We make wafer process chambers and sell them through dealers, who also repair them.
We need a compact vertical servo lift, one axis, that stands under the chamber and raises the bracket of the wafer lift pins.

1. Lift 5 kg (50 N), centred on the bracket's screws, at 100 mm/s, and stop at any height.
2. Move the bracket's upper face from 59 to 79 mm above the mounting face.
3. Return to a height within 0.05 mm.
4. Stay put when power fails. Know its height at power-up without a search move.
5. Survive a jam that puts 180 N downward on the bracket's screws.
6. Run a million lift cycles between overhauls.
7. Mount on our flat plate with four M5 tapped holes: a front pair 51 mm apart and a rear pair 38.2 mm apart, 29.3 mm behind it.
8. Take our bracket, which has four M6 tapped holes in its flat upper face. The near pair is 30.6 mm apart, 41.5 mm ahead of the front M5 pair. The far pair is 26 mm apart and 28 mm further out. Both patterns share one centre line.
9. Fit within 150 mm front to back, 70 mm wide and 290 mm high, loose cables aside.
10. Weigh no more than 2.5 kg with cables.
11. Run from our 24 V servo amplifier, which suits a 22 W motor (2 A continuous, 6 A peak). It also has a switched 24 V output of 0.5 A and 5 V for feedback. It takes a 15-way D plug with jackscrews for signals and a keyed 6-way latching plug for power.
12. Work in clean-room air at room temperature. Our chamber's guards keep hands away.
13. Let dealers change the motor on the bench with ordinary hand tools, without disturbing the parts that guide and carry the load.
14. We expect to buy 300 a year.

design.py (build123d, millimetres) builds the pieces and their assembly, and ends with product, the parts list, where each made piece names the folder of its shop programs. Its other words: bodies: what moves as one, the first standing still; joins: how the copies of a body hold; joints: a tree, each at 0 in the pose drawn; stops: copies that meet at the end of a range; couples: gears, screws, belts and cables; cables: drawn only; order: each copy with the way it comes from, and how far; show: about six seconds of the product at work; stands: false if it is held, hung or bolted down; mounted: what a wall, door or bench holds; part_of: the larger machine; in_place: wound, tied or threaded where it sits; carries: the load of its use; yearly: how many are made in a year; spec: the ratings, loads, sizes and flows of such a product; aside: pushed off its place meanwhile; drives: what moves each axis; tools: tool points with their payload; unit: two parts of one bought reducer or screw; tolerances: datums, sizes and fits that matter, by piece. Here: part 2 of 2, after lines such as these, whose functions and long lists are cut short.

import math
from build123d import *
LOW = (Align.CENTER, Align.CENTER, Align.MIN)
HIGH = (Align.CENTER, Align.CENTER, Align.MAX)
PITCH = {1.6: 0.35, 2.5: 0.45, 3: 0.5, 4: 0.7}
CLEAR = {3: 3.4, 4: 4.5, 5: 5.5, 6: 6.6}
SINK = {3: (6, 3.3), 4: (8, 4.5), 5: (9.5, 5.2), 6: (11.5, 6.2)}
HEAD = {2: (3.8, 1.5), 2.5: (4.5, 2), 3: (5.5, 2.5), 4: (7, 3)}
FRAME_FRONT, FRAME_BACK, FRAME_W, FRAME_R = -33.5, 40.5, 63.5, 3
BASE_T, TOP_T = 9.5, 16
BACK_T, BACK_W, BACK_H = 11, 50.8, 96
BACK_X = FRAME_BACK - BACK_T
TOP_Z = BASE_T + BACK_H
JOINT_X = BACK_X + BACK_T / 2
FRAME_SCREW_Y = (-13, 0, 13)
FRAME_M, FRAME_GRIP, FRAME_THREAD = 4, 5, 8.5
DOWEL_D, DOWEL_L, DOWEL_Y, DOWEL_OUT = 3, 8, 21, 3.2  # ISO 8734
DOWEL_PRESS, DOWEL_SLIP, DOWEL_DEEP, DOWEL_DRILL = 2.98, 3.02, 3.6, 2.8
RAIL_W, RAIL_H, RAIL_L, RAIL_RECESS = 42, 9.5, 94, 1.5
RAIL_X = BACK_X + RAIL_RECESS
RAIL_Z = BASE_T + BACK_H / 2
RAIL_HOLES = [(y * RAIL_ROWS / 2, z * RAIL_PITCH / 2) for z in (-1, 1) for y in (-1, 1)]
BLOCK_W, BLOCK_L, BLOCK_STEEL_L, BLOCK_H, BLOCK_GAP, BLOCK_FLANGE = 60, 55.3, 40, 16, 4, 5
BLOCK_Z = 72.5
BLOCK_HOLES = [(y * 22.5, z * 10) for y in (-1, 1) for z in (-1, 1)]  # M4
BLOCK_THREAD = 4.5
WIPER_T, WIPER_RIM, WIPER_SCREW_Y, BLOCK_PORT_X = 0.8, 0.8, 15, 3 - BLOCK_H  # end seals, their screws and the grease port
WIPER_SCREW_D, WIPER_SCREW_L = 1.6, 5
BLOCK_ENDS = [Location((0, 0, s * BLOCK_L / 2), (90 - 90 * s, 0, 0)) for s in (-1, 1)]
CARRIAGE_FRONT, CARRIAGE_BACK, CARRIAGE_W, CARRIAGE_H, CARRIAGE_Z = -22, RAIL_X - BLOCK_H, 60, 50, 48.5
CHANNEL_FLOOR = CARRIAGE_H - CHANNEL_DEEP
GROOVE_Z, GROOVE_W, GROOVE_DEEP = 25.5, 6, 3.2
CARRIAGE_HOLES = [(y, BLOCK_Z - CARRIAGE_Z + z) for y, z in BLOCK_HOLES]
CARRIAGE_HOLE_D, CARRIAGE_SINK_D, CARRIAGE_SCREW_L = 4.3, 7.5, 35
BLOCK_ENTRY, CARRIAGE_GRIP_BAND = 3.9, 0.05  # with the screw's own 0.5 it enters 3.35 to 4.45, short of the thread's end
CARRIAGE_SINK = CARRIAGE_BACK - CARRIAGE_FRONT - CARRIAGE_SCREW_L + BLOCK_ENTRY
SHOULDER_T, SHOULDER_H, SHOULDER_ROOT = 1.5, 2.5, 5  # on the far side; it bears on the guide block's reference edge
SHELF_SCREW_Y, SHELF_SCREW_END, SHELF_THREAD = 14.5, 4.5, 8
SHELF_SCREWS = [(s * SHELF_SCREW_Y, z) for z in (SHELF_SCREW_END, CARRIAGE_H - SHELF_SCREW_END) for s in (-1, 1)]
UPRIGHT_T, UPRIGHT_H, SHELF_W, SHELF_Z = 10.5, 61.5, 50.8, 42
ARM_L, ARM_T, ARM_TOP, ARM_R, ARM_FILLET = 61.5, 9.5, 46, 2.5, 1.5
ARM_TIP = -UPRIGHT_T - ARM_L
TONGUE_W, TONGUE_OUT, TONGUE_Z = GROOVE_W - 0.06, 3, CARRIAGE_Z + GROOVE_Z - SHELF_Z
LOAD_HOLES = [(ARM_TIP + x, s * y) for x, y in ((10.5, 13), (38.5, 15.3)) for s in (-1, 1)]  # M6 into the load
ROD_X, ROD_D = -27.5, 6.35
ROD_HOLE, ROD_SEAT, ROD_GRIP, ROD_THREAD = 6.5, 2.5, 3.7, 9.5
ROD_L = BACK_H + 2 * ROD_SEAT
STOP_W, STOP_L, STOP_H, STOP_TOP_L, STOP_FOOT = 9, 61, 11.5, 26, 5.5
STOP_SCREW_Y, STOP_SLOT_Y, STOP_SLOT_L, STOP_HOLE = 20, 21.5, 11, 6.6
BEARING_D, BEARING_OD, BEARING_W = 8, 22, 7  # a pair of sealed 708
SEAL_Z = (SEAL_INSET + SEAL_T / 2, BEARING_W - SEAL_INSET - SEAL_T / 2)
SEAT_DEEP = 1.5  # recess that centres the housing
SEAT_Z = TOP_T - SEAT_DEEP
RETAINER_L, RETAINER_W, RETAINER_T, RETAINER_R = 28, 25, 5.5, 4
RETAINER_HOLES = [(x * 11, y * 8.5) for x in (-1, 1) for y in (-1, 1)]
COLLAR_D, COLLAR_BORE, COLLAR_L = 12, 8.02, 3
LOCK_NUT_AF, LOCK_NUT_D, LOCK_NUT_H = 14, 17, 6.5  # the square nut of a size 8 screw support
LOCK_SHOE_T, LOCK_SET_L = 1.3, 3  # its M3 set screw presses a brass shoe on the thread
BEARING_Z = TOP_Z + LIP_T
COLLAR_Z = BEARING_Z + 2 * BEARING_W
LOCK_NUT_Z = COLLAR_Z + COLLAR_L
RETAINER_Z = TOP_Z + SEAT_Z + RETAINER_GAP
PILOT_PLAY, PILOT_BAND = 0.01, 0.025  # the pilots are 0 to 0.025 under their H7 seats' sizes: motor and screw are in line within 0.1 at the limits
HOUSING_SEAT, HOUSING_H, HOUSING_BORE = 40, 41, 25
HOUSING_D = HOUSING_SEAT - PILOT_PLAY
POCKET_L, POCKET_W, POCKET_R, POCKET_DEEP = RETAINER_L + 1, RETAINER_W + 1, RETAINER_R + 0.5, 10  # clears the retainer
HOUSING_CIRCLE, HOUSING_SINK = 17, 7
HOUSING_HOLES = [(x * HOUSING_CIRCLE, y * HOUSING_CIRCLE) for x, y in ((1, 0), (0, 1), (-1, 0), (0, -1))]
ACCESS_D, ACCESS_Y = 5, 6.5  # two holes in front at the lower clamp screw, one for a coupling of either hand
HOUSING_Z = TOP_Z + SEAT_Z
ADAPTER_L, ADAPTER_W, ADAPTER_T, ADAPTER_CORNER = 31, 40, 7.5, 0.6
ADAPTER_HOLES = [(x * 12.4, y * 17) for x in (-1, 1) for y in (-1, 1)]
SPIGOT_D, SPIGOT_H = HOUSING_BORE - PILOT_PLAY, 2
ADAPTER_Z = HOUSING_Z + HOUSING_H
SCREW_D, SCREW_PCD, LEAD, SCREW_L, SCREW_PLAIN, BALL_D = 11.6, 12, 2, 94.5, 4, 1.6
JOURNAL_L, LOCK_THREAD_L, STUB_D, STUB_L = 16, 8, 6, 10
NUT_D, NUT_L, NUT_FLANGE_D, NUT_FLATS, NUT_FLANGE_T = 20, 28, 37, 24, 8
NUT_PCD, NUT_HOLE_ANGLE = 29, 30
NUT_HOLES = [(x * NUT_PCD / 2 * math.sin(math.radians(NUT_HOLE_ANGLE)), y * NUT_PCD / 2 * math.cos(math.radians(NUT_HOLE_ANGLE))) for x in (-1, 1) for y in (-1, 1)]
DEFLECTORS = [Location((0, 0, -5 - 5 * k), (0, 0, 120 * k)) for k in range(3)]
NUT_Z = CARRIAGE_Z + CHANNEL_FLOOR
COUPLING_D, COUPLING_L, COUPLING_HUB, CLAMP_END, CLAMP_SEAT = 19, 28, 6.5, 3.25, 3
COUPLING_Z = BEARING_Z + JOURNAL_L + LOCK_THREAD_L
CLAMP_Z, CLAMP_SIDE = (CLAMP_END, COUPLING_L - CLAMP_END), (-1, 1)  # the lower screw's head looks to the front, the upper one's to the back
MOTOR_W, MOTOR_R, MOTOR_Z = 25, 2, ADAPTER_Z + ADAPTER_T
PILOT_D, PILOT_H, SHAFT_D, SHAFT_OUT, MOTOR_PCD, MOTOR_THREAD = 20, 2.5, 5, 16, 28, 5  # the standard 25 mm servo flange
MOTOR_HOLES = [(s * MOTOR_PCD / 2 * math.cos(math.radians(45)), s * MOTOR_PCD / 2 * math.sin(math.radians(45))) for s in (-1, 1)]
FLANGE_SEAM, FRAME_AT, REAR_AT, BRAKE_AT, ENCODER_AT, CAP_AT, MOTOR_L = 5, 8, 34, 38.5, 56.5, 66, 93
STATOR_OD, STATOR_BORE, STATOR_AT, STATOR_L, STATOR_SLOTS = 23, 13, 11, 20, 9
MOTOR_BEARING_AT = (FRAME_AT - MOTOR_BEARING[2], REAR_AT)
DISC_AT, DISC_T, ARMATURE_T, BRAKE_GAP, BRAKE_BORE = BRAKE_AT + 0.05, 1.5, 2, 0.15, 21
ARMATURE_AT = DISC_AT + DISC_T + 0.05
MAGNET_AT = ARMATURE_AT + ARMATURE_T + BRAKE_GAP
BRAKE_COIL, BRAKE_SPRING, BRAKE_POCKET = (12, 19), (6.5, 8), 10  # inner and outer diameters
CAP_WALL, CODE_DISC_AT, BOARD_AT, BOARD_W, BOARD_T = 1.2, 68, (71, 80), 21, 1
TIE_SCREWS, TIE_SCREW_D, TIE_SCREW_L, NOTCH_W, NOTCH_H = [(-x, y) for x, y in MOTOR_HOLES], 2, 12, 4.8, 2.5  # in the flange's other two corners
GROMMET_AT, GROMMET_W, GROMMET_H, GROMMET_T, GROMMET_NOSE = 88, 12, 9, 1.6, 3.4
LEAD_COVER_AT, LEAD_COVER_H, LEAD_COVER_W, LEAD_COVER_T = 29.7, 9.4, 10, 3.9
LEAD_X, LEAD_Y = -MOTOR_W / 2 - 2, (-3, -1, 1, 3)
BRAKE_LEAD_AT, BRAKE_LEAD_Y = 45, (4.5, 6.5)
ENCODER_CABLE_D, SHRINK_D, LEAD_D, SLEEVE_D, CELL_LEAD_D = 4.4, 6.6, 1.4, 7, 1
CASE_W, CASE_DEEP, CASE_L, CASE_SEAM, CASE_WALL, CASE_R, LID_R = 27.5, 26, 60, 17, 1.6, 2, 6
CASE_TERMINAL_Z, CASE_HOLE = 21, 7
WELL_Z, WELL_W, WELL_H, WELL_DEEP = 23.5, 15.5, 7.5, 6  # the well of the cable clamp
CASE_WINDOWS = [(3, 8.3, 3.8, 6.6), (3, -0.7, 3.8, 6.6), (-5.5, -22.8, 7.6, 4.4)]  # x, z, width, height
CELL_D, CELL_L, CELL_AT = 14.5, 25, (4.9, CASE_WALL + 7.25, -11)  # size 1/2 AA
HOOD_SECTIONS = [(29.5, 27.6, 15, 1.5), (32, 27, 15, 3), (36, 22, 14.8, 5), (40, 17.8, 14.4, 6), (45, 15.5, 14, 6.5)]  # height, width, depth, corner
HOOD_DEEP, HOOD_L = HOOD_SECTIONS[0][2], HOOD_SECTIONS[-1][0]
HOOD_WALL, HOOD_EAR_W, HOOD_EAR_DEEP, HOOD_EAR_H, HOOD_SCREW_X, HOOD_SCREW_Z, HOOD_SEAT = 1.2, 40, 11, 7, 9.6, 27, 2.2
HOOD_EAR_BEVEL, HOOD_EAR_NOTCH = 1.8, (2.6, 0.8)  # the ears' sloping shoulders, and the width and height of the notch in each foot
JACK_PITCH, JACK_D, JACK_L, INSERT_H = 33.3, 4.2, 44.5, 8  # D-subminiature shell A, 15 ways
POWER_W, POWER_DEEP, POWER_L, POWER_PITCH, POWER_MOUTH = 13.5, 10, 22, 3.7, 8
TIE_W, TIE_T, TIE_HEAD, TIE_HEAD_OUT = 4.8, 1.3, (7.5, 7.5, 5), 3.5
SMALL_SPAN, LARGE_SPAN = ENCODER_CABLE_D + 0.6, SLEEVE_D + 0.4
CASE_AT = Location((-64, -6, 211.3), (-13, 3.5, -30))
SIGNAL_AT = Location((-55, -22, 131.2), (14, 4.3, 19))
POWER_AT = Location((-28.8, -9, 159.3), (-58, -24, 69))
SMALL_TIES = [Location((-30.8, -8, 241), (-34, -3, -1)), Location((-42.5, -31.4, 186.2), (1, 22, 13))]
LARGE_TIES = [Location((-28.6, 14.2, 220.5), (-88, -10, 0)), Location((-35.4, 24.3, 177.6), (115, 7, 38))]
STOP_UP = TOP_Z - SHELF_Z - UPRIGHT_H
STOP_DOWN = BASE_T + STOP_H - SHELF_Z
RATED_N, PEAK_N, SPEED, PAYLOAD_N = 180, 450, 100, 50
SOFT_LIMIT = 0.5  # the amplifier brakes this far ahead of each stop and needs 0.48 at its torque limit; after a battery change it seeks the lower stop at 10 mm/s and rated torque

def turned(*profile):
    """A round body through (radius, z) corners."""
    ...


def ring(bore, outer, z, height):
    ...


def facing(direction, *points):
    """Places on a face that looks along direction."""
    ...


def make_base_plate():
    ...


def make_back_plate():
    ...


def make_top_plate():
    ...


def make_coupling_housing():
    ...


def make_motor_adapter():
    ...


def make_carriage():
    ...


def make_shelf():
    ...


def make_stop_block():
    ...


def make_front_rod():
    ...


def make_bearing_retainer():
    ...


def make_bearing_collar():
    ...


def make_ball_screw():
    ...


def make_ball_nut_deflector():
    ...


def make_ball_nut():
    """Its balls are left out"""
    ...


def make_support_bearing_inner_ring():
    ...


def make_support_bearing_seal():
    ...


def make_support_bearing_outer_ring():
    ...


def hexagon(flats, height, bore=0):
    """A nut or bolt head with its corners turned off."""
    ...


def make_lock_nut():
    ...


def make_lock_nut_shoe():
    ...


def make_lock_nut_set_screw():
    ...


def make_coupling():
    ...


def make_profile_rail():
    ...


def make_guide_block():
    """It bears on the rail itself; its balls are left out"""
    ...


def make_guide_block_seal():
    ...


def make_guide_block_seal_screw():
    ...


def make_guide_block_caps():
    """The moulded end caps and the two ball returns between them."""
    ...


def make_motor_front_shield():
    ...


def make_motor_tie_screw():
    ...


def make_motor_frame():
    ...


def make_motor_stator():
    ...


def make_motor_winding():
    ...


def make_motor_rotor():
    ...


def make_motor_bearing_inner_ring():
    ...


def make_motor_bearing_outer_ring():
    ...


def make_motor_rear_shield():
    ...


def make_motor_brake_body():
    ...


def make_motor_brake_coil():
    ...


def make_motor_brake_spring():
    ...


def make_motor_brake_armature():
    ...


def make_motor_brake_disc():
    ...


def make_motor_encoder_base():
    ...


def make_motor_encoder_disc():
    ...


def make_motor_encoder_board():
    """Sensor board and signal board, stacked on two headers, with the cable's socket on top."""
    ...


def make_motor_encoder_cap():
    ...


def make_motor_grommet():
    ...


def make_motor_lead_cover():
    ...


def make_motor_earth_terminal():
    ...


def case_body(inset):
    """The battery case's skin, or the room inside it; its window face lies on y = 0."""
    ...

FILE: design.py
def case_half(lid):
    with BuildPart() as half:
        add(case_body(0))
        add(case_body(CASE_WALL), mode=Mode.SUBTRACT)
        with Locations((0, CASE_SEAM, 0)):
            Hole(CASE_HOLE / 2)
        with Locations((0, CASE_SEAM, 0)):  # the seam's shadow groove
            Box(CASE_W, 0.4, CASE_L, mode=Mode.SUBTRACT)
            with Locations((-CASE_W / 2 + 1, 0, 0), (CASE_W / 2 - 1, 0, 0)):
                Box(CASE_WALL - 0.4, 0.4, CASE_L - 6)
        split(bisect_by=Plane.XZ.offset(-CASE_SEAM), keep=Keep.BOTTOM if lid else Keep.TOP)
    return half.part


def make_battery_case_shell():
    with BuildPart() as shell:
        add(case_half(False))
        with BuildSketch(Plane.XZ.offset(-CASE_WALL / 2)):
            with Locations((0, WELL_Z)):
                Rectangle(WELL_W + 2, WELL_H + 2)
        extrude(amount=-WELL_DEEP)
        with BuildSketch(Plane.XZ):
            with Locations((0, WELL_Z)):
                Rectangle(WELL_W, WELL_H)
        extrude(amount=-WELL_DEEP, mode=Mode.SUBTRACT)
        with BuildSketch(Plane.XZ):
            for x, z, w, h in CASE_WINDOWS:
                with Locations((x, z)):
                    Rectangle(w, h)
        extrude(amount=-CASE_WALL, mode=Mode.SUBTRACT)
        with Locations(*[(s * CASE_W / 2, CASE_SEAM - 1, WELL_Z + 1) for s in (-1, 1)]):  # hinge and catch of the lid
            Box(1.4, 2, 6)
    return shell.part


def make_battery_case_lid():
    return case_half(True)


def make_battery_case_clamp():
    with BuildPart() as clamp:
        Box(8, 2, WELL_H - 0.5, align=(Align.CENTER, Align.MAX, Align.CENTER))
        with Locations(*facing((0, -1, 0), (0, -2, 0))):
            add(turned((0, 0), (2.6, 0), (2.6, 1), (1.7, 1.9), (0, 1.9)))
            with Locations((0, 0, 1.9)):
                with PolarLocations(0, 2, 30, 180):
                    Box(3, 0.7, 2, mode=Mode.SUBTRACT)
    return clamp.part


def make_battery_case_grommet():
    """Grips the cable where it leaves the case"""
    bore, neck = ENCODER_CABLE_D / 2 + 0.1, CASE_HOLE / 2
    return turned((bore, -CASE_WALL - 1.4), (neck + 1, -CASE_WALL - 1.4), (neck + 1, -CASE_WALL), (neck, -CASE_WALL), (neck, 0), (bore + 0.2, 0))


def make_battery_case_junction():
    """The strip that joins the two cable ends and carries the socket of the cell's two leads"""
    with BuildPart() as strip:
        with Locations((0, CASE_DEEP - CASE_WALL, 0)):
            Box(11, 1.2, 2 * CASE_TERMINAL_Z, align=(Align.CENTER, Align.MAX, Align.CENTER))
            with Locations((0, 0, CASE_TERMINAL_Z - 2), (0, 0, 2 - CASE_TERMINAL_Z)):
                Box(11, 10, 4, align=(Align.CENTER, Align.MAX, Align.CENTER))
        with Locations((CASE_WINDOWS[2][0] - 1, CASE_WALL + 0.6, -CASE_TERMINAL_Z - 1)):
            Box(6, CASE_SEAM - 3, 5, align=(Align.CENTER, Align.MIN, Align.CENTER))
            with Locations((-1, 0, 0), (1, 0, 0)):  # the socket's ribs show in the lower window
                Box(0.5, 1.2, 5, mode=Mode.SUBTRACT)
    return strip.part


def make_battery_case_cell():
    with BuildPart() as cell:
        Cylinder(CELL_D / 2, CELL_L - 1, align=LOW)
        fillet(cell.edges().filter_by(GeomType.CIRCLE), 0.6)
        Cylinder(2.8, CELL_L, align=LOW)
    return cell.part


def hood_body(inset):
    with BuildPart() as body:
        for z, w, deep, r in HOOD_SECTIONS:
            with BuildSketch(Plane.XY.offset(z)):
                RectangleRounded(w - 2 * inset, deep - 2 * inset, r - inset)
        loft()
        extrude(body.faces().sort_by(Axis.Z)[0], HOOD_SECTIONS[0][0])
    return body.part


def hood_half(nuts):
    """One half of the hood, with seats for the nuts or for the screws' heads."""
    deep = HOOD_DEEP
    with BuildPart() as hood:
        Box(HOOD_EAR_W, HOOD_EAR_DEEP, HOOD_EAR_H, align=LOW)
        chamfer(hood.edges().filter_by(Axis.X).group_by(Axis.Z)[-1], HOOD_EAR_BEVEL)
        with Locations(*[(s * JACK_PITCH / 2, -HOOD_EAR_DEEP / 2, 0) for s in (-1, 1)]):
            Box(HOOD_EAR_NOTCH[0], 2, HOOD_EAR_NOTCH[1], align=LOW, mode=Mode.SUBTRACT)
        add(hood_body(0))
        add(hood_body(HOOD_WALL), mode=Mode.SUBTRACT)
        with BuildSketch(Plane.XZ.offset(deep / 2)) as tongue:
            Trapezoid(17, 3.5, 75, rotation=180, align=(Align.CENTER, Align.MIN))
            fillet(tongue.vertices().group_by(Axis.Y)[0], 1)
        extrude(amount=-HOOD_WALL)
        with Locations(*facing((0, -1, 0), *[(s * HOOD_SCREW_X, -deep / 2, HOOD_SCREW_Z) for s in (-1, 1)])):
            Cylinder(3.4, deep / 2, align=HIGH)
        with BuildSketch(Plane.XZ.offset(deep / 2)):  # the seats are open to the sides
            with Locations(*[(s * HOOD_SCREW_X, HOOD_SCREW_Z) for s in (-1, 1)]):
                if nuts:
                    RegularPolygon(2.7, 6, major_radius=False)
                else:
                    Circle(2.6)
            with Locations(*[(s * (HOOD_SCREW_X + 3), HOOD_SCREW_Z) for s in (-1, 1)]):
                Rectangle(6, 5.4)
        extrude(amount=-HOOD_SEAT, mode=Mode.SUBTRACT)
        with Locations(*facing((0, -1, 0), *[(s * HOOD_SCREW_X, 0, HOOD_SCREW_Z) for s in (-1, 1)])):
            Hole(1.25)
        with Locations((-JACK_PITCH / 2, 0, 0), (JACK_PITCH / 2, 0, 0)):
            Hole(1.45)
        with Locations((0, 0, 1)):  # slot for the insert's flange
            Box(HOOD_EAR_W - 1.6, HOOD_EAR_DEEP - 2, 1, align=LOW, mode=Mode.SUBTRACT)
        split(bisect_by=Plane.XZ)
    return hood.part


def make_signal_plug_front_hood():
    return hood_half(True)


def make_signal_plug_back_hood():
    return hood_half(False)


def make_signal_plug_insert():
    with BuildPart() as insert:
        with Locations((0, 0, 1)):
            Box(HOOD_EAR_W - 1.6, HOOD_EAR_DEEP - 2, 1, align=LOW)
            Box(24, 8, INSERT_H - 1, align=LOW)
        for inset, top, mode in ((0, 1, Mode.ADD), (0.4, 0, Mode.SUBTRACT)):
            with BuildSketch(Plane.XY.offset(-6)) as shell:
                Trapezoid(26.4 - 2 * inset, 8.9 - 2 * inset, 80)
                fillet(shell.vertices(), 2.6 - inset)
            extrude(amount=6 + top, mode=mode)
        for count, y in ((8, -1.42), (7, 1.42)):
            with Locations((0, y, 0)):
                with GridLocations(2.74, 1, count, 1):
                    Cylinder(0.5, 5, align=HIGH)
        with Locations((-JACK_PITCH / 2, 0, 0), (JACK_PITCH / 2, 0, 0)):
            Hole(1.45)
    return insert.part


def make_signal_plug_bush():
    _, w, deep, r = HOOD_SECTIONS[-1]
    with BuildPart() as bush:
        with BuildSketch():
            RectangleRounded(w - 2 * HOOD_WALL, deep - 2 * HOOD_WALL, r - HOOD_WALL)
        extrude(amount=-4)
        Hole(SHRINK_D / 2 + 0.4)
    return bush.part


def make_signal_plug_jackscrew():
    r = JACK_D / 2
    with BuildPart() as screw:
        add(turned((0, -1), (1.42, -1), (1.42, HOOD_EAR_H), (r, HOOD_EAR_H), (r, JACK_L - 10), (r + 0.3, JACK_L - 9), (r + 0.3, JACK_L - 0.5), (r - 0.2, JACK_L), (0, JACK_L)))
        with Locations((0, 0, JACK_L)):
            Box(0.7, 2 * JACK_D, 2, mode=Mode.SUBTRACT)
            with PolarLocations(r + 0.3, 14, 10):  # a cross knurl, drawn square
                Box(0.4, 0.4, 17, rotation=(0, 0, 45), mode=Mode.SUBTRACT)
        with Locations(*[(0, 0, JACK_L - 1.5 * k) for k in range(1, 6)]):
            add(turned((r + 0.1, 0), (r + 0.5, -0.4), (r + 0.5, 0.4)), mode=Mode.SUBTRACT)
    return screw.part


def make_signal_plug_screw():
    grip = HOOD_DEEP - 2 * HOOD_SEAT
    return turned((0, 2.6), (1, 2.6), (1.25, 2.3), (1.25, -grip), (2.3, -grip), (2.3, -grip - 1.2), (1.5, -grip - 1.9), (0, -grip - 1.9))


def make_signal_plug_nut():
    return hexagon(4.8, 1.8, 2.5)


def make_power_plug_housing():
    """The mouth lies on z = 0; the sleeve enters the far end."""
    with BuildPart() as plug:
        Box(POWER_W, POWER_DEEP, POWER_L - 8, align=LOW)
        with BuildSketch(Plane.XY.offset(POWER_L - 8)):
            Rectangle(POWER_W + 1.6, POWER_DEEP + 1)
        with BuildSketch(Plane.XY.offset(POWER_L)):
            Rectangle(POWER_DEEP, POWER_DEEP)
        loft()
        for s in (-1, 1):
            with Locations((s * (POWER_W / 2 - 0.5), 0, 0)):  # lips that guide the mating plug
                Box(1, POWER_DEEP, 3, align=HIGH)
            with Locations((s * (POWER_W / 2 + 1.4), 0, POWER_L - 8)):  # latches
                Box(1, 5, 11 if s > 0 else 5, align=HIGH)
                Box(3, 5, 1.5, align=HIGH)
            with Locations((0, s * (POWER_DEEP / 2 + 1.5), POWER_L - 11)):  # panel ears
                Box(5, 3, 3, align=LOW)
        Box(POWER_W - 2, POWER_DEEP - 2, POWER_MOUTH, align=LOW, mode=Mode.SUBTRACT)
        with Locations((0, 0, POWER_L)):
            Hole(SLEEVE_D / 2 + 0.2, 8)
    return plug.part


def make_power_plug_pin():
    return turned((0, 1.5), (0.4, 1.5), (0.7, 2.2), (0.7, POWER_MOUTH), (0, POWER_MOUTH))


def cable_tie(span, bundle):
    """A tie drawn round two cables that run along z, span apart; its head is at +x, -y."""
    with BuildPart() as tie:
        with BuildSketch():
            SlotCenterToCenter(span, bundle + 2 * TIE_T)
            SlotCenterToCenter(span, bundle, mode=Mode.SUBTRACT)
        extrude(amount=TIE_W / 2, both=True)
        with BuildSketch(Plane.XZ.offset(bundle / 2 + 0.1)):
            with Locations((span / 2 + TIE_HEAD_OUT, 0)):
                RectangleRounded(*TIE_HEAD[:2], 1)
        extrude(amount=TIE_HEAD[2])
        with Locations((span / 2 + TIE_HEAD_OUT, -bundle / 2 - TIE_HEAD[2], 0)):
            Box(3.2, 4, TIE_W + 0.4, mode=Mode.SUBTRACT)
            with Locations((0, 0.7, 0)):  # the cut tail
                Box(TIE_T, 3.4, TIE_W - 0.4)
    return tie.part


def make_cable_tie():
    return cable_tie(SMALL_SPAN, ENCODER_CABLE_D + 0.8)


def make_sleeve_cable_tie():
    return cable_tie(LARGE_SPAN, SLEEVE_D + 0.6)


# ---------------------------------------------------------------- standard fasteners

def with_socket(head, d, length, top, key):
    """A screw from its head: the shank runs down from z = 0."""
    with BuildPart() as screw:
        add(head)
        Cylinder(d / 2, length, align=HIGH)
        chamfer(screw.edges().sort_by(Axis.Z)[0], 0.12 * d)
        if key:
            with BuildSketch(Plane.XY.offset(top)):
                RegularPolygon(key / 2, 6, major_radius=False)
            extrude(amount=-0.55 * top, mode=Mode.SUBTRACT)
    return screw.part


def make_cap_screw(d, length):
    """ISO 4762"""
    r, key = HEAD[d][0] / 2, HEAD[d][1]
    return with_socket(turned((0, 0), (r, 0), (r, 0.9 * d), (r - 0.1 * d, d), (0, d)), d, length, d, key)


def make_nut_screw():
    """ISO 7380 M4 x 16"""
    with BuildPart() as head:
        with BuildSketch(Plane.XZ):
            with BuildLine():
                Polyline((1.6, 2.2), (0, 2.2), (0, 0), (3.8, 0), (3.8, 0.35))
                RadiusArc((3.8, 0.35), (1.6, 2.2), -4.2)
            make_face()
        revolve(axis=Axis.Z)
    return with_socket(head.part, 4, 16, 2.2, 2.5)


def make_stop_screw():
    """ISO 4017 M3 x 12"""
    return with_socket(hexagon(5.5, 2), 3, 12, 2, 0)


def make_stop_washer():
    """ISO 7089 M3"""
    return ring(3.2, 7, 0, 0.5)


def make_dowel():
    return turned((0, 0), (DOWEL_D / 2 - 0.15, 0), (DOWEL_D / 2, 0.5), (DOWEL_D / 2, DOWEL_L - 0.3), (DOWEL_D / 2 - 0.3, DOWEL_L), (0, DOWEL_L))


if __name__ == "__main__":
    m3x12, m4x12, dowel = make_cap_screw(3, 12), make_cap_screw(4, 12), make_dowel()
    m3x8, m3x14, m3x40, m4x35, clamp_screw = make_cap_screw(3, 8), make_cap_screw(3, 14), make_cap_screw(3, 40), make_cap_screw(4, CARRIAGE_SCREW_L), make_cap_screw(2.5, 8)
    nut_screw, stop_screw, stop_washer, deflector = make_nut_screw(), make_stop_screw(), make_stop_washer(), make_ball_nut_deflector()
    inner_ring, outer_ring, bearing_seal = make_support_bearing_inner_ring(), make_support_bearing_outer_ring(), make_support_bearing_seal()
    wiper, wiper_screw, tie_screw = make_guide_block_seal(), make_guide_block_seal_screw(), make_motor_tie_screw()
    motor_inner, motor_outer = make_motor_bearing_inner_ring(), make_motor_bearing_outer_ring()
    jackscrew, hood_screw, hood_nut = make_signal_plug_jackscrew(), make_signal_plug_screw(), make_signal_plug_nut()
    case_grommet, power_pin, small_tie, large_tie = make_battery_case_grommet(), make_power_plug_pin(), make_cable_tie(), make_sleeve_cable_tie()
    DOWN, FRONT = (180, 0, 0), (0, -90, 0)  # screws whose heads look down, or toward the shelf
    motor, block = Location((0, 0, MOTOR_Z)), Location((RAIL_X, 0, BLOCK_Z))
    lock_shoe = Location((-BEARING_D / 2 - LOCK_SHOE_T, 0, LOCK_NUT_Z + LOCK_NUT_H / 2), FRONT)
    hood_seats = [SIGNAL_AT * Location((s * HOOD_SCREW_X, HOOD_SEAT - HOOD_DEEP / 2, HOOD_SCREW_Z), (90, 0, 0)) for s in (-1, 1)]
    assembly = Compound(children=[
        Location((0, 0, 0)) * make_base_plate(),  # Base plate-1
        Location((BACK_X, 0, BASE_T)) * make_back_plate(),  # Back plate-1
        Location((0, 0, TOP_Z)) * make_top_plate(),  # Top plate-1
        Location((0, 0, HOUSING_Z)) * make_coupling_housing(),  # Coupling housing-1
        Location((0, 0, ADAPTER_Z)) * make_motor_adapter(),  # Motor adapter-1
        Location((0, 0, CARRIAGE_Z)) * make_carriage(),  # Carriage-1
        Location((CARRIAGE_FRONT, 0, SHELF_Z)) * make_shelf(),  # Shelf-1
        Location((ROD_X, 0, BASE_T)) * make_stop_block(),  # Stop block-1
        Location((ROD_X, 0, BASE_T - ROD_SEAT)) * make_front_rod(),  # Front rod-1
        Location((0, 0, RETAINER_Z)) * make_bearing_retainer(),  # Bearing retainer-1
        Location((0, 0, COLLAR_Z)) * make_bearing_collar(),  # Bearing collar-1
        Location((0, 0, BEARING_Z)) * make_ball_screw(),  # Ball screw-1
        Location((0, 0, NUT_Z)) * make_ball_nut(),  # Ball nut-1
        *[Location((0, 0, NUT_Z)) * place * deflector for place in DEFLECTORS],  # Ball nut deflector
        *[Location((0, 0, BEARING_Z + k * BEARING_W)) * inner_ring for k in (0, 1)],  # Support bearing inner ring
        *[Location((0, 0, BEARING_Z + k * BEARING_W)) * outer_ring for k in (0, 1)],  # Support bearing outer ring
        *[Location((0, 0, BEARING_Z + k * BEARING_W + z)) * bearing_seal for k in (0, 1) for z in SEAL_Z],  # Support bearing seal
        Location((0, 0, LOCK_NUT_Z)) * make_lock_nut(),  # Lock nut-1
        lock_shoe * make_lock_nut_shoe(),  # Lock nut shoe-1
        lock_shoe * make_lock_nut_set_screw(),  # Lock nut set screw-1
        Location((0, 0, COUPLING_Z)) * make_coupling(),  # Coupling-1
        *[Location((s * CLAMP_SEAT, s * ACCESS_Y, COUPLING_Z + z), (0, s * 90, 0)) * clamp_screw for z, s in zip(CLAMP_Z, CLAMP_SIDE)],  # Coupling screw
        Location((RAIL_X, 0, RAIL_Z)) * make_profile_rail(),  # Profile rail-1
        block * make_guide_block(),  # Guide block-1
        block * make_guide_block_caps(),  # Guide block caps-1
        *[block * end * wiper for end in BLOCK_ENDS],  # Guide block seal
        *[block * end * Location((BLOCK_PORT_X, s * WIPER_SCREW_Y, 0)) * wiper_screw for end in BLOCK_ENDS for s in (-1, 1)],  # Guide block seal screw
        motor * make_motor_front_shield(),  # Motor front shield-1
        *[motor * Location((x, y, NOTCH_H), DOWN) * tie_screw for x, y in TIE_SCREWS],  # Motor tie screw
        motor * make_motor_frame(),  # Motor frame-1
        motor * Location((0, 0, STATOR_AT)) * make_motor_stator(),  # Motor stator-1
        motor * Location((0, 0, STATOR_AT)) * make_motor_winding(),  # Motor winding-1
        motor * make_motor_rotor(),  # Motor rotor-1
        *[motor * Location((0, 0, z)) * motor_inner for z in MOTOR_BEARING_AT],  # Motor bearing inner ring
        *[motor * Location((0, 0, z)) * motor_outer for z in MOTOR_BEARING_AT],  # Motor bearing outer ring
        motor * make_motor_rear_shield(),  # Motor rear shield-1
        motor * make_motor_brake_body(),  # Motor brake body-1
        motor * Location((0, 0, MAGNET_AT)) * make_motor_brake_coil(),  # Motor brake coil-1
        motor * Location((0, 0, MAGNET_AT - BRAKE_GAP)) * make_motor_brake_spring(),  # Motor brake spring-1
        motor * Location((0, 0, ARMATURE_AT)) * make_motor_brake_armature(),  # Motor brake armature-1
        motor * Location((0, 0, DISC_AT)) * make_motor_brake_disc(),  # Motor brake disc-1
        motor * make_motor_encoder_base(),  # Motor encoder base-1
        motor * Location((0, 0, CODE_DISC_AT)) * make_motor_encoder_disc(),  # Motor encoder disc-1
        motor * make_motor_encoder_board(),  # Motor encoder board-1
        motor * make_motor_encoder_cap(),  # Motor encoder cap-1
        motor * Location((-MOTOR_W / 2, 0, GROMMET_AT)) * make_motor_grommet(),  # Motor grommet-1
        motor * Location((-MOTOR_W / 2, 0, LEAD_COVER_AT)) * make_motor_lead_cover(),  # Motor lead cover-1
        motor * Location((-MOTOR_W / 2, 0, LEAD_COVER_AT)) * make_motor_earth_terminal(),  # Motor earth terminal-1
        CASE_AT * make_battery_case_shell(),  # Battery case shell-1
        CASE_AT * make_battery_case_lid(),  # Battery case lid-1
        CASE_AT * Location((-1, WELL_DEEP, WELL_Z)) * make_battery_case_clamp(),  # Battery case clamp-1
        *[CASE_AT * Location((0, CASE_SEAM, s * CASE_L / 2), (90 - 90 * s, 0, 0)) * case_grommet for s in (-1, 1)],  # Battery case grommet
        CASE_AT * make_battery_case_junction(),  # Battery case junction-1
        CASE_AT * Location(CELL_AT) * make_battery_case_cell(),  # Battery case cell-1
        SIGNAL_AT * make_signal_plug_front_hood(),  # Signal plug front hood-1
        SIGNAL_AT * Location((0, 0, 0), (0, 0, 180)) * make_signal_plug_back_hood(),  # Signal plug back hood-1
        SIGNAL_AT * make_signal_plug_insert(),  # Signal plug insert-1
        SIGNAL_AT * Location((0, 0, HOOD_L)) * make_signal_plug_bush(),  # Signal plug bush-1
        *[SIGNAL_AT * Location((s * JACK_PITCH / 2, 0, 0)) * jackscrew for s in (-1, 1)],  # Signal plug jackscrew
        *[seat * hood_screw for seat in hood_seats],  # Signal plug screw
        *[seat * hood_nut for seat in hood_seats],  # Signal plug nut
        POWER_AT * make_power_plug_housing(),  # Power plug housing-1
        *[POWER_AT * Location((x * POWER_PITCH, y * POWER_PITCH / 2, 0)) * power_pin for x in (-1, 0, 1) for y in (-1, 1)],  # Power plug pin
        *[place * small_tie for place in SMALL_TIES],  # Cable tie
        *[place * large_tie for place in LARGE_TIES],  # Sleeve cable tie
        *[Location((JOINT_X, s * DOWEL_Y, BASE_T + DOWEL_OUT - DOWEL_L)) * dowel for s in (-1, 1)],  # Dowel
        *[Location((JOINT_X, s * DOWEL_Y, TOP_Z - DOWEL_OUT + DOWEL_L), DOWN) * dowel for s in (-1, 1)],  # Dowel
        *[Location((JOINT_X, y, BASE_T - FRAME_GRIP), DOWN) * m4x12 for y in FRAME_SCREW_Y],  # Frame screw
        *[Location((JOINT_X, y, TOP_Z + FRAME_GRIP)) * m4x12 for y in FRAME_SCREW_Y],  # Frame screw
        *[Location((RAIL_X - RAIL_H + SINK[4][1], y, RAIL_Z + z), FRONT) * m4x12 for y, z in RAIL_HOLES],  # Rail screw
        *[Location((CARRIAGE_FRONT + CARRIAGE_SINK, y, CARRIAGE_Z + z), FRONT) * m4x35 for y, z in CARRIAGE_HOLES],  # Carriage screw
        *[Location((CARRIAGE_FRONT - UPRIGHT_T + SINK[4][1], y, CARRIAGE_Z + z), FRONT) * m4x12 for y, z in SHELF_SCREWS],  # Shelf screw
        *[Location((x, y, NUT_Z + NUT_FLANGE_T)) * nut_screw for x, y in NUT_HOLES],  # Flange screw
        *[Location((x, y, RETAINER_Z + RETAINER_T)) * m3x14 for x, y in RETAINER_HOLES],  # Retainer screw
        *[Location((x, y, ADAPTER_Z - HOUSING_SINK)) * m3x40 for x, y in HOUSING_HOLES],  # Housing screw
        *[Location((x, y, MOTOR_Z)) * m3x12 for x, y in ADAPTER_HOLES],  # Adapter screw
        *[Location((x, y, ADAPTER_Z + SINK[3][1]), DOWN) * m3x8 for x, y in MOTOR_HOLES],  # Motor screw
        Location((ROD_X, 0, BASE_T - ROD_SEAT - ROD_GRIP), DOWN) * m3x12,  # Rod screw-1
        Location((ROD_X, 0, TOP_Z + ROD_SEAT + ROD_GRIP)) * m3x12,  # Rod screw-2
        *[Location((ROD_X, s * STOP_SCREW_Y, BASE_T + STOP_FOOT)) * stop_washer for s in (-1, 1)],  # Stop washer
        *[Location((ROD_X, s * STOP_SCREW_Y, BASE_T + STOP_FOOT + 0.5)) * stop_screw for s in (-1, 1)],  # Stop screw
    ])


# ---------------------------------------------------------------- product

def copies(name, last, first=1):
    return [f"{name}-{k}" for k in range(first, last + 1)]


def made(name, material="aluminium 6061-T6", finish="natural anodised aluminium", **more):
    return {name: {"folder": name.lower().replace(" ", "_"), "material": material, "finish": finish, **more}}


def unit(bought, parts):
    """The parts of one bought unit: name, material, finish, grams and threads."""
    return {name: {"bought": bought, "material": material, "finish": finish, "grams": grams, **({"threads": list(threads)} if threads else {})} for name, material, finish, grams, *threads in parts}


def thread(male, d, pitch, start, end):
    return {"male": male, "d": d, "pitch": pitch, "from": list(start), "to": list(end)}


def held(datums, *features):
    return {"general": "ISO 2768-mK", "datums": [list(point) for point in datums], "features": list(features)}


def fit(at, size, position=None):
    """A round seat; a datum has no position of its own."""
    return {"at": list(at), "size": size, "ra": 0.8} | ({"position": position} if position else {})


def pilot(at):
    return fit(at, [PILOT_PLAY - PILOT_BAND, PILOT_PLAY])


def level(at, place):
    return {"at": list(at), "place": place}


def on(place, *point):
    """A point of a placed piece."""
    return tuple((place * Location(point)).position)


def cable(d, finish, *points):
    """A cable on the frame; at each point it runs along the circle through that point and its neighbours."""
    spots = [Vector(p) for p in points]
    steps = [b - a for a, b in zip(spots, spots[1:])]
    ways = [steps[0], *[a * (b.length / a.length) + b * (a.length / b.length) for a, b in zip(steps, steps[1:])], steps[-1]]
    return {"d": d, "finish": finish, "through": [["frame", [round(v, 2) for v in p], [round(v, 3) for v in w.normalized()]] for p, w in zip(spots, ways)]}


MOTOR = unit("AC servo motor 25 mm, 24 V 22 W, 0.064 N m, 3000 rpm, with 24 V holding brake 0.064 N m and 17-bit absolute encoder", [
    ("Motor front shield", "aluminium", "black paint", 13, *[thread(False, 3, PITCH[3], (x, y, 0), (x, y, MOTOR_THREAD)) for x, y in MOTOR_HOLES]),
    ("Motor tie screw", "steel", "blackened steel", 0.4),
    ("Motor frame", "aluminium", "black paint", 15),
    ("Motor stator", "electrical steel", "grey steel", 28),
    ("Motor winding", "copper", "copper", 22),
    ("Motor rotor", "steel with neodymium magnets", "bright steel", 29),
    ("Motor bearing inner ring", "bearing steel", "bright steel", 0.6),
    ("Motor bearing outer ring", "bearing steel", "bright steel", 1.7),
    ("Motor rear shield", "aluminium", "black paint", 6),
    ("Motor brake body", "steel", "black paint", 59),
    ("Motor brake coil", "copper", "copper", 11),
    ("Motor brake spring", "spring steel", "bright steel", 0.6),
    ("Motor brake armature", "steel", "grey steel", 5),
    ("Motor brake disc", "friction lining on steel", "brown plastic", 2),
    ("Motor encoder base", "aluminium", "aluminium", 13),
    ("Motor encoder disc", "glass on aluminium", "aluminium", 1),
    ("Motor encoder board", "FR4", "green plastic", 4),
    ("Motor encoder cap", "PBT-GF30", "black plastic", 6),
    ("Motor grommet", "rubber", "black rubber", 0.3),
    ("Motor lead cover", "PBT-GF30", "black plastic", 0.6),
    ("Motor earth terminal", "steel", "zinc steel", 0.4)])
BATTERY_CASE = unit("in-line encoder battery case with 3.6 V 1 Ah primary lithium cell", [
    ("Battery case shell", "ABS", "#b3ad94 plastic", 7),
    ("Battery case lid", "ABS", "#b3ad94 plastic", 4),
    ("Battery case clamp", "steel", "zinc steel", 0.9),
    ("Battery case grommet", "rubber", "dark grey rubber", 0.1),
    ("Battery case junction", "FR4", "dark grey plastic", 3),
    ("Battery case cell", "steel can with filling", "#d9a9a9 plastic", 9)])

SIGNAL_PLUG = unit("D-subminiature plug DA-15 with die-cast hood and jackscrews, 5 A", [
    ("Signal plug front hood", "zinc", "nickel", 16),
    ("Signal plug back hood", "zinc", "nickel", 16),
    ("Signal plug insert", "steel", "nickel", 7),
    ("Signal plug bush", "rubber", "black rubber", 0.5),
    ("Signal plug jackscrew", "steel", "nickel", 4.5),
    ("Signal plug screw", "steel", "zinc steel", 0.7),
    ("Signal plug nut", "steel", "zinc steel", 0.2)])
POWER_PLUG = unit("latching power plug, 6 ways, keyed, 9 A", [
    ("Power plug housing", "PA66", "#8e2f1e plastic", 3),
    ("Power plug pin", "brass", "gold", 0.1)])


def parts_of(pieces):
    return [copy for name in pieces for copy in copies(name, COUNTS.get(name, 1))]


COUNTS = {"Motor tie screw": 2, "Battery case grommet": 2, "Motor bearing inner ring": 2, "Motor bearing outer ring": 2, "Signal plug jackscrew": 2, "Signal plug screw": 2, "Signal plug nut": 2, "Power plug pin": 6}
UP, BELOW, AHEAD, BEHIND = [0, 0, 1], [0, 0, -1], [-1, 0, 0], [1, 0, 0]
BALL_NUT = ["Ball nut-1", *copies("Ball nut deflector", 3)]
LOCK_NUT = ["Lock nut-1", "Lock nut shoe-1", "Lock nut set screw-1"]
GUIDE_BLOCK = ["Guide block-1", "Guide block caps-1", *copies("Guide block seal", 2), *copies("Guide block seal screw", 4)]
SUPPORT_BEARINGS = [[f"Support bearing inner ring-{k}", f"Support bearing outer ring-{k}", *copies("Support bearing seal", 2 * k, 2 * k - 1)] for k in (1, 2)]
CARRIAGE = ["Carriage-1", "Shelf-1", *BALL_NUT, *GUIDE_BLOCK, *copies("Carriage screw", 4), *copies("Shelf screw", 4)]
LOWERED = {part: [0, 0, STOP_DOWN] for part in CARRIAGE}
GROMMET_Z, LEAD_Z, BRAKE_LEAD_Z = MOTOR_Z + GROMMET_AT, MOTOR_Z + LEAD_COVER_AT + LEAD_COVER_H, MOTOR_Z + BRAKE_LEAD_AT
CELL_X, CELL_Y, CELL_Z = CELL_AT
SOCKET_X = CASE_WINDOWS[2][0] - 1
CELL_LEADS = {
    "red plastic": [(CELL_X, CELL_Y, CELL_Z + CELL_L), (CELL_X - 2, CELL_Y + 1, 17.2), (-2, 11, 17.5), (SOCKET_X, 11, 11), (SOCKET_X, 11, 0), (SOCKET_X, 11, 1.5 - CASE_TERMINAL_Z)],
    "black plastic": [(CELL_X, CELL_Y, CELL_Z), (CELL_X - 0.8, CELL_Y - 1, -17), (0.5, 7, -21.3), (SOCKET_X + 3, 7, -CASE_TERMINAL_Z - 1)]}
SLEEVE_MOUTH = Location((-30.3, 3.5, 218.8))
PHASE_LEADS = {
    "#1f6fb5 plastic": [(-17.5, -7.1, 215.3), (-26.5, -5.7, 219.3), on(SLEEVE_MOUTH, -1, 0, 1.7)],
    "white plastic": [(-18.6, -5.8, 214.6), (-27.3, -5, 217.3), on(SLEEVE_MOUTH, -2, 0, 0)],
    "#a3203f plastic": [(-17.9, -3.7, 213.4), (-26.9, -6, 215.4), on(SLEEVE_MOUTH, -1, 0, -1.7)],
    "green plastic": [(-16.9, -0.5, 214.9), (-26.1, -4, 217.2), on(SLEEVE_MOUTH, 1, 0, -1.7)]}  # earth
BRAKE_LEADS = [[(-17.7, 0.9, 217.4), (-26.6, -2.8, 219.8), on(SLEEVE_MOUTH, 1, 0, 1.7)], [(-16.2, 2.4, 218.6), (-26.9, 0.1, 218.8), on(SLEEVE_MOUTH, 2, 0, 0)]]
ROD_FACE, COLLAR_FACE = (CLEAR[3] + ROD_D) / 4, (COLLAR_BORE + COLLAR_D) / 4
LOAD_X = CARRIAGE_FRONT + sum(x for x, _ in LOAD_HOLES) / len(LOAD_HOLES)

product = {
    "name": "Single-axis vertical servo lift (ball screw linear actuator)",
    "yearly": 300,
    "part_of": "wafer process chamber",
    "pieces": {
        **made("Base plate"), **made("Back plate"), **made("Top plate"), **made("Coupling housing"), **made("Motor adapter"),
        **made("Carriage"), **made("Shelf"), **made("Stop block"),
        **made("Front rod", "stainless steel 303", "stainless steel"),
        **made("Bearing retainer", "steel C45", "nickel"),
        **made("Bearing collar", "stainless steel 420", "stainless steel"),
        **unit("ball screw and nut 12 x 2, thread 92 long, 2.5 kN, with low-dust grease", [
            ("Ball screw", "bearing steel", "bright steel", 80, thread(True, BEARING_D, 1, (0, 0, JOURNAL_L), (0, 0, JOURNAL_L + LOCK_THREAD_L))),
            ("Ball nut", "bearing steel", "blackened steel", 68),
            ("Ball nut deflector", "acetal", "white plastic", 0.1)]),
        **unit("sealed angular contact ball bearing 708-2RZ, 8 x 22 x 7, matched pair, greased for life, 3.3 kN", [
            ("Support bearing inner ring", "bearing steel", "bright steel", 3),
            ("Support bearing outer ring", "bearing steel", "bright steel", 9),
            ("Support bearing seal", "rubber NBR", "black rubber", 0.1)]),
        **unit("bearing lock nut M8x1, 14 square, 6.5 high, with set screw and brass shoe", [
            ("Lock nut", "steel", "blackened steel", 6.5, thread(False, BEARING_D, 1, (0, 0, 0), (0, 0, LOCK_NUT_H))),
            ("Lock nut shoe", "brass", "brass", 0.05),
            ("Lock nut set screw", "steel", "blackened steel", 0.1)]),
        **unit("slit clamp coupling 19 x 28, bores 5 and 6, 1 N m", [
            ("Coupling", "aluminium", "aluminium", 17, *[thread(False, 2.5, PITCH[2.5], (-s * 0.5, s * ACCESS_Y, z), (-s * 6, s * ACCESS_Y, z)) for z, s in zip(CLAMP_Z, CLAMP_SIDE)])]),
        **unit("profile rail and carriage miniature 15 wide, 94 long, 5.1 kN, pitch moment 45.7 N m, with low-dust grease", [
            ("Profile rail", "stainless bearing steel", "ground steel", 270),
            ("Guide block", "stainless bearing steel", "ground steel", 125, *[thread(False, 4, PITCH[4], (-BLOCK_H, y, z), (BLOCK_THREAD - BLOCK_H, y, z)) for y, z in BLOCK_HOLES]),
            ("Guide block caps", "acetal", "black plastic", 11, *[thread(False, WIPER_SCREW_D, PITCH[WIPER_SCREW_D], *[on(end, BLOCK_PORT_X, s * WIPER_SCREW_Y, -z) for z in (WIPER_T, WIPER_SCREW_L)])
                                                                  for end in BLOCK_ENDS for s in (-1, 1)]),
            ("Guide block seal", "rubber NBR", "#3a2220 rubber", 0.4),
            ("Guide block seal screw", "stainless steel", "stainless steel", 0.1, thread(True, WIPER_SCREW_D, PITCH[WIPER_SCREW_D], (0, 0, -WIPER_T), (0, 0, -WIPER_SCREW_L)))]),
        **MOTOR, **BATTERY_CASE, **SIGNAL_PLUG, **POWER_PLUG,
        **unit("black nylon cable tie, 4.8 wide, drawn round two cables", [("Cable tie", "pa66", "black plastic", 0.6)]),
        **unit("black nylon cable tie, 4.8 wide, drawn round the coiled sleeve", [("Sleeve cable tie", "pa66", "black plastic", 0.7)]),
        **unit("hardened dowel pin 3 m6 x 8, steel, ISO 8734", [("Dowel", "hardened steel, 60 HRC", "ground steel", 0.44)]),
        **{name: {"bought": size, "finish": "stainless steel"} for name, size in {
            "Frame screw": "ISO4762 M4x12", "Rail screw": "ISO4762 M4x12", "Carriage screw": "ISO4762 M4x35", "Shelf screw": "ISO4762 M4x12",
            "Flange screw": "ISO7380 M4x16", "Retainer screw": "ISO4762 M3x14", "Housing screw": "ISO4762 M3x40", "Adapter screw": "ISO4762 M3x12",
            "Motor screw": "ISO4762 M3x8", "Rod screw": "ISO4762 M3x12",
            "Stop screw": "ISO4017 M3x12", "Stop washer": "ISO7089 M3"}.items()},
        "Coupling screw": {"bought": "ISO4762 M2.5x8", "material": "alloy steel, class 12.9", "finish": "blackened steel"},  # as sold with the coupling
    },
    "bodies": {
        "frame": ["Base plate-1"],
        "carriage": [*CARRIAGE, *copies("Flange screw", 4)],
        "spindle": ["Ball screw-1", *copies("Support bearing inner ring", 2), "Bearing collar-1", *LOCK_NUT, "Coupling-1", *copies("Coupling screw", 2),
                    "Motor rotor-1", *copies("Motor bearing inner ring", 2), "Motor brake disc-1", "Motor encoder disc-1"],
    },
    # The battery case and both plugs have no join: each hangs on its cable
    "joins": [
        *[[dowel, "Base plate-1", "press"] for dowel in copies("Dowel", 2)],
        *[[dowel, "Top plate-1", "press"] for dowel in copies("Dowel", 4, 3)],
        ["Coupling-1", "Ball screw-1", "clamp"], ["Coupling-1", "Motor rotor-1", "clamp"],
    ],
    "joints": [
        {"name": "lift", "type": "slide", "on": "frame", "moves": "carriage", "at": [CARRIAGE_BACK, 0, BLOCK_Z], "axis": UP, "range": [STOP_DOWN, STOP_UP]},
        {"name": "spindle", "type": "hinge", "on": "frame", "moves": "spindle", "at": [0, 0, BEARING_Z + BEARING_W], "axis": UP},
    ],
    "stops": [
        {"joint": "lift", "at": STOP_DOWN, "between": ["Shelf-1", "Stop block-1"]},
        {"joint": "lift", "at": STOP_UP, "between": ["Shelf-1", "Top plate-1"]},
    ],
    "couples": [{"follows": "spindle", "drive": "lift", "ratio": -360 / LEAD, "between": ["Ball screw-1", "Ball nut-1"], "unit": True}],
    "drives": [{"joint": "lift", "by": ["Motor stator-1", "Motor rotor-1"], "rated": RATED_N, "peak": PEAK_N, "speed": SPEED, "brake": True}],
    "tools": [{"on": "Shelf-1", "at": [LOAD_X, 0, SHELF_Z + ARM_TOP], "payload_kg": PAYLOAD_N / 10}],
    "carries": [{"on": ["Shelf-1"], "newtons": PAYLOAD_N}],
    # It is bolted inside the host machine, whose guards keep fingers from the open screw and the gaps that close at both stops.
    "stands": False,
    "mounted": ["Base plate-1"],
    # Supplies, all from the servo amplifier in the host machine, whose stop circuit cuts the first two together:
    #   24 V three-phase, 2 A rated, 6 A peak: power plug ways 1 to 3, red, white and blue leads of 0.5 mm2, to the winding; green earth on way 4
    #   24 V DC, 0.1 A, from the amplifier's brake output: power plug ways 5 and 6, two black leads, to the brake coil
    #   5 V DC, 0.15 A, and the serial pair: signal plug, through the battery case, to the encoder board
    #   3.6 V from the lithium cell: battery case junction, in the same cable, to the encoder's turn counter
    "cables": [
        cable(ENCODER_CABLE_D, "dark grey rubber", (-5.5, 0, GROMMET_Z), (-10, 0, GROMMET_Z), (-14.5, 0, GROMMET_Z), (-23.7, -1.9, 252.5), on(SMALL_TIES[0], SMALL_SPAN / 2, 0, 0),
              (-27.3, -18.5, 225), (-34.2, -25.4, 200), on(SMALL_TIES[1], SMALL_SPAN / 2, 0, 0), (-43.5, -22.5, 173), (-50.7, -12.3, 166.6), (-56.3, -2.8, 171),
              on(CASE_AT, 0, CASE_SEAM, 1 - CASE_L / 2), on(CASE_AT, 0, CASE_SEAM, -CASE_TERMINAL_Z)),
        cable(ENCODER_CABLE_D, "dark grey rubber", on(CASE_AT, 0, CASE_SEAM, CASE_TERMINAL_Z), on(CASE_AT, 0, CASE_SEAM, CASE_L / 2 - 1), (-49.6, 14.7, 243.8), (-39.2, 9.2, 248.8),
              on(SMALL_TIES[0], -SMALL_SPAN / 2, 0, 0), (-33.3, -10, 223), (-36.8, -26.3, 206), on(SMALL_TIES[1], -SMALL_SPAN / 2, 0, 0),
              *[on(SIGNAL_AT, 0, 0, z) for z in (HOOD_L, HOOD_L - 12, INSERT_H)]),
        cable(SHRINK_D, "dark grey rubber", on(SIGNAL_AT, 4.7, 1, HOOD_L + 9), on(SIGNAL_AT, 0, 0, HOOD_L), on(SIGNAL_AT, -0.3, 0, HOOD_L - 8)),
        *[cable(CELL_LEAD_D, colour, *[on(CASE_AT, *p) for p in points]) for colour, points in CELL_LEADS.items()],
        *[cable(LEAD_D, colour, (LEAD_X, y, LEAD_Z - LEAD_COVER_H + 2.5), (LEAD_X, y, LEAD_Z - 1), *way) for y, (colour, way) in zip(LEAD_Y, PHASE_LEADS.items())],
        *[cable(LEAD_D, "black plastic", (2 - BRAKE_COIL[1] / 2, y, BRAKE_LEAD_Z), (0.5 - MOTOR_W / 2, y, BRAKE_LEAD_Z), *way) for y, way in zip(BRAKE_LEAD_Y, BRAKE_LEADS)],
        # The six leads run on inside the sleeve to the power plug's pins; they are drawn with it as one cable
        cable(SLEEVE_D, "black plastic", on(SLEEVE_MOUTH, 0, 0, 0), on(LARGE_TIES[0], -LARGE_SPAN / 2, 0, 0), (-34, 27, 215), (-34, 34.4, 195), on(LARGE_TIES[1], LARGE_SPAN / 2, 0, 0),
              (-28, 4.6, 178.7), (-23.4, -5, 188.3), (-21.7, -7, 199), (-22.4, -2, 212.3), on(LARGE_TIES[0], LARGE_SPAN / 2, 0, 0), (-30, 33, 217.7), (-38, 43, 203), (-39.7, 39.5, 186.4),
              on(LARGE_TIES[1], -LARGE_SPAN / 2, 0, 0), on(POWER_AT, 0, 0, POWER_L), on(POWER_AT, 0, 0, POWER_L - 8)),
    ],
    # Screws are set with removable thread lock, each at its own step: M4 at 2 N m, M3 at 1 N m, the coupling's at 0.8 N m, the retainer's crosswise at 0.5 N m;
    # the lock nut takes 2.5 N m, then its set screw.
    "order": [
        {"put": ["Base plate-1"]},
        {"put": copies("Dowel", 2), "from": UP, "travel": 10},
        {"put": ["Back plate-1"], "from": UP, "travel": 10},
        {"put": copies("Frame screw", 3), "from": BELOW, "travel": 20},
        {"put": ["Profile rail-1", *GUIDE_BLOCK], "from": AHEAD, "travel": 70},  # held against the recess's far flank while it is screwed down
        {"put": copies("Rail screw", 2), "from": AHEAD, "travel": 30},
        {"put": copies("Rail screw", 4, 3), "from": AHEAD, "travel": 30, "aside": {part: [0, 0, -30] for part in GUIDE_BLOCK}},
        {"put": ["Carriage-1"], "from": AHEAD, "travel": 55},  # its shoulder is held against the block's reference edge while it is screwed on
        {"put": copies("Carriage screw", 4), "from": AHEAD, "travel": 45},
        {"put": ["Ball screw-1", *BALL_NUT], "from": UP, "travel": 100},
        {"put": ["Front rod-1"], "from": UP, "travel": 20},
        {"put": ["Rod screw-1"], "from": BELOW, "travel": 20},
        {"put": ["Stop block-1"], "from": UP, "travel": 105},  # down over the rod, which centres it
        {"put": copies("Stop washer", 2), "from": UP, "travel": 10},
        {"put": copies("Stop screw", 2), "from": UP, "travel": 20},
        {"put": ["Shelf-1"], "from": AHEAD, "travel": 20},
        {"put": copies("Shelf screw", 4), "from": AHEAD, "travel": 80},
        {"group": "screw support", "steps": [
            {"put": ["Top plate-1"]},
            {"put": copies("Dowel", 4, 3), "from": BELOW, "travel": 10},
            {"put": SUPPORT_BEARINGS[0], "from": UP, "travel": 20},
            {"put": SUPPORT_BEARINGS[1], "from": UP, "travel": 15}]},
        {"put": ["@screw support"], "from": UP, "travel": 45},
        {"put": [*copies("Frame screw", 6, 4), "Rod screw-2"], "from": UP, "travel": 45},
        {"put": ["Bearing retainer-1"], "from": UP, "travel": 25},
        {"put": ["Bearing collar-1"], "from": UP, "travel": 25},
        {"put": LOCK_NUT, "from": UP, "travel": 20},
        # The lock nut's spanner lies on the retainer, so the retainer's screws go in after the nut is tight, and come out before it is undone
        {"put": copies("Retainer screw", 4), "from": UP, "travel": 20},
        # The nut's screws come in over the shelf while it lies on its stop; with the carriage run up and the nut centred, they are driven through the top plate
        {"put": copies("Flange screw", 4), "path": [[0, 0, 7], [-50, 0, 0]], "aside": LOWERED},
        {"put": ["Coupling-1"], "from": UP, "travel": 15},
        {"put": ["Coupling screw-1"], "from": AHEAD, "travel": 25},
        {"put": ["Coupling housing-1"], "from": UP, "travel": 45},
        {"put": copies("Housing screw", 4), "from": UP, "travel": 50},
        {"group": "drive", "steps": [
            {"put": parts_of(MOTOR)},
            {"put": ["Motor adapter-1"], "from": BELOW, "travel": 20},
            {"put": copies("Motor screw", 2), "from": BELOW, "travel": 25}]},
        {"put": ["@drive"], "from": UP, "travel": 15},
        {"put": copies("Adapter screw", 4), "from": UP, "travel": 110},
        # The coupling still turns free of the braked shaft; a key in its lower screw, through the front, holds the upper hub before the hole in the back
        {"put": ["Coupling screw-2"], "from": BEHIND, "travel": 30},
        # Case and plugs come on the motor's cables, and are only swung into place here
        {"put": parts_of(BATTERY_CASE), "from": AHEAD, "travel": 60},
        {"put": parts_of(POWER_PLUG), "from": [0, -1, 0], "travel": 60},
        {"put": parts_of(SIGNAL_PLUG), "from": [0, -1, 0], "travel": 40},
        {"put": [*copies("Cable tie", 2), *copies("Sleeve cable tie", 2)], "in_place": "tied"},
    ],
    "tolerances": {
        "Base plate": held([(0, 0, BASE_T), (JOINT_X, -DOWEL_Y, BASE_T / 2), (JOINT_X, DOWEL_Y, BASE_T / 2)],
                           *[fit((JOINT_X, s * DOWEL_Y, BASE_T / 2), "H7", 0.02) for s in (-1, 1)], level((ROD_X, ROD_FACE, BASE_T - ROD_SEAT), 0.02)),
        "Front rod": held([(0, ROD_FACE, 0)], level((0, ROD_FACE, ROD_L), 0.02)),
        "Back plate": held([(RAIL_RECESS, 0, BACK_H / 2), (BACK_T / 2, DOWEL_Y - 4, 0), (BACK_T / 2, DOWEL_Y, DOWEL_DEEP / 2)],
                           fit((BACK_T / 2, DOWEL_Y, DOWEL_DEEP / 2), "H7", 0.02), fit((BACK_T / 2, -DOWEL_Y, BACK_H - DOWEL_DEEP / 2), "H7", 0.02),
                           level((BACK_T / 2, DOWEL_Y - 4, BACK_H), 0.025), level((RAIL_RECESS / 2, RAIL_W / 2, BACK_H / 2), 0.015)),
        "Top plate": held([(0, FRAME_W / 2 - 5, 0), (HOUSING_SEAT / 2, 0, SEAT_Z + SEAT_DEEP / 2), (JOINT_X, -DOWEL_Y, TOP_T / 2)],
                          fit((BEARING_OD / 2, 0, TOP_T / 2), "H7", 0.015), fit((HOUSING_SEAT / 2, 0, SEAT_Z + SEAT_DEEP / 2), "H7"),
                          *[fit((JOINT_X, s * DOWEL_Y, TOP_T / 2), "H7", 0.02) for s in (-1, 1)], level((ROD_X, ROD_FACE, ROD_SEAT), 0.02)),
        "Coupling housing": held([(0, POCKET_W / 2 + 0.5, 0), (HOUSING_D / 2, 0, SEAT_DEEP)],
                                 pilot((HOUSING_D / 2, 0, SEAT_DEEP)), fit((HOUSING_BORE / 2, 0, HOUSING_H - SPIGOT_H), "H7", 0.025)),
        "Motor adapter": held([(0, ADAPTER_W / 2 - 3, 0), (SPIGOT_D / 2, 0, -SPIGOT_H / 2)],
                              pilot((SPIGOT_D / 2, 0, -SPIGOT_H / 2)), fit((PILOT_D / 2, 0, ADAPTER_T - PILOT_H), "H7", 0.015)),
        "Bearing collar": held([(0, COLLAR_FACE, 0)], level((0, COLLAR_FACE, COLLAR_L), 0.003)),
        "Carriage": held([(CARRIAGE_BACK, 0, GROOVE_Z), (CARRIAGE_BACK + SHOULDER_H / 2, CARRIAGE_W / 2, GROOVE_Z), (0, NUT_PCD / 2 + 5, CHANNEL_FLOOR)],
                         level((CARRIAGE_BACK + SHOULDER_H / 2, CARRIAGE_W / 2, GROOVE_Z), 0.015),
                         level((0, NUT_PCD / 2 + 5, CHANNEL_FLOOR), 0.015),  # over the floor's 60, the nut's seat is square to the shoulder within 1 in 2000
                         *[level((CARRIAGE_FRONT + CARRIAGE_SINK, y + (CARRIAGE_HOLE_D + CARRIAGE_SINK_D) / 4, z), CARRIAGE_GRIP_BAND) for y, z in CARRIAGE_HOLES],
                         *[level((CARRIAGE_FRONT + GROOVE_DEEP / 2, 0, GROOVE_Z + s * GROOVE_W / 2), 0.015) for s in (-1, 1)]),
        "Shelf": held([(0, SHELF_SCREW_Y, TONGUE_Z + TONGUE_W), (TONGUE_OUT / 2, SHELF_SCREW_Y, TONGUE_Z - TONGUE_W / 2)],
                      *[level((TONGUE_OUT / 2, y, TONGUE_Z + s * TONGUE_W / 2), 0.015) for y in (-SHELF_SCREW_Y, SHELF_SCREW_Y) for s in (-1, 1)]),
    },
    "show": [
        {"move": {"lift": STOP_DOWN + SOFT_LIMIT}, "seconds": 1.5},
        {"move": {"lift": STOP_DOWN / 2}, "seconds": 1},
        {"move": {"lift": STOP_UP - SOFT_LIMIT}, "seconds": 1},
        {"move": {"lift": STOP_DOWN + SOFT_LIMIT}, "seconds": 1.3},
        {"move": {"lift": 0}, "seconds": 1.2},
    ],
    "spec": {"size": [FRAME_BACK - CARRIAGE_FRONT - ARM_TIP, None, MOTOR_Z + MOTOR_L], "volts": 24, "watts": 22,
             "loads": [{"on": "Shelf-1", "newtons": RATED_N, "way": BELOW, "at": [LOAD_X, 0, SHELF_Z + ARM_TOP]}],  # the brief's jam; at the amplifier's torque limit a jam reaches PEAK_N
             "grams": 2000},
}
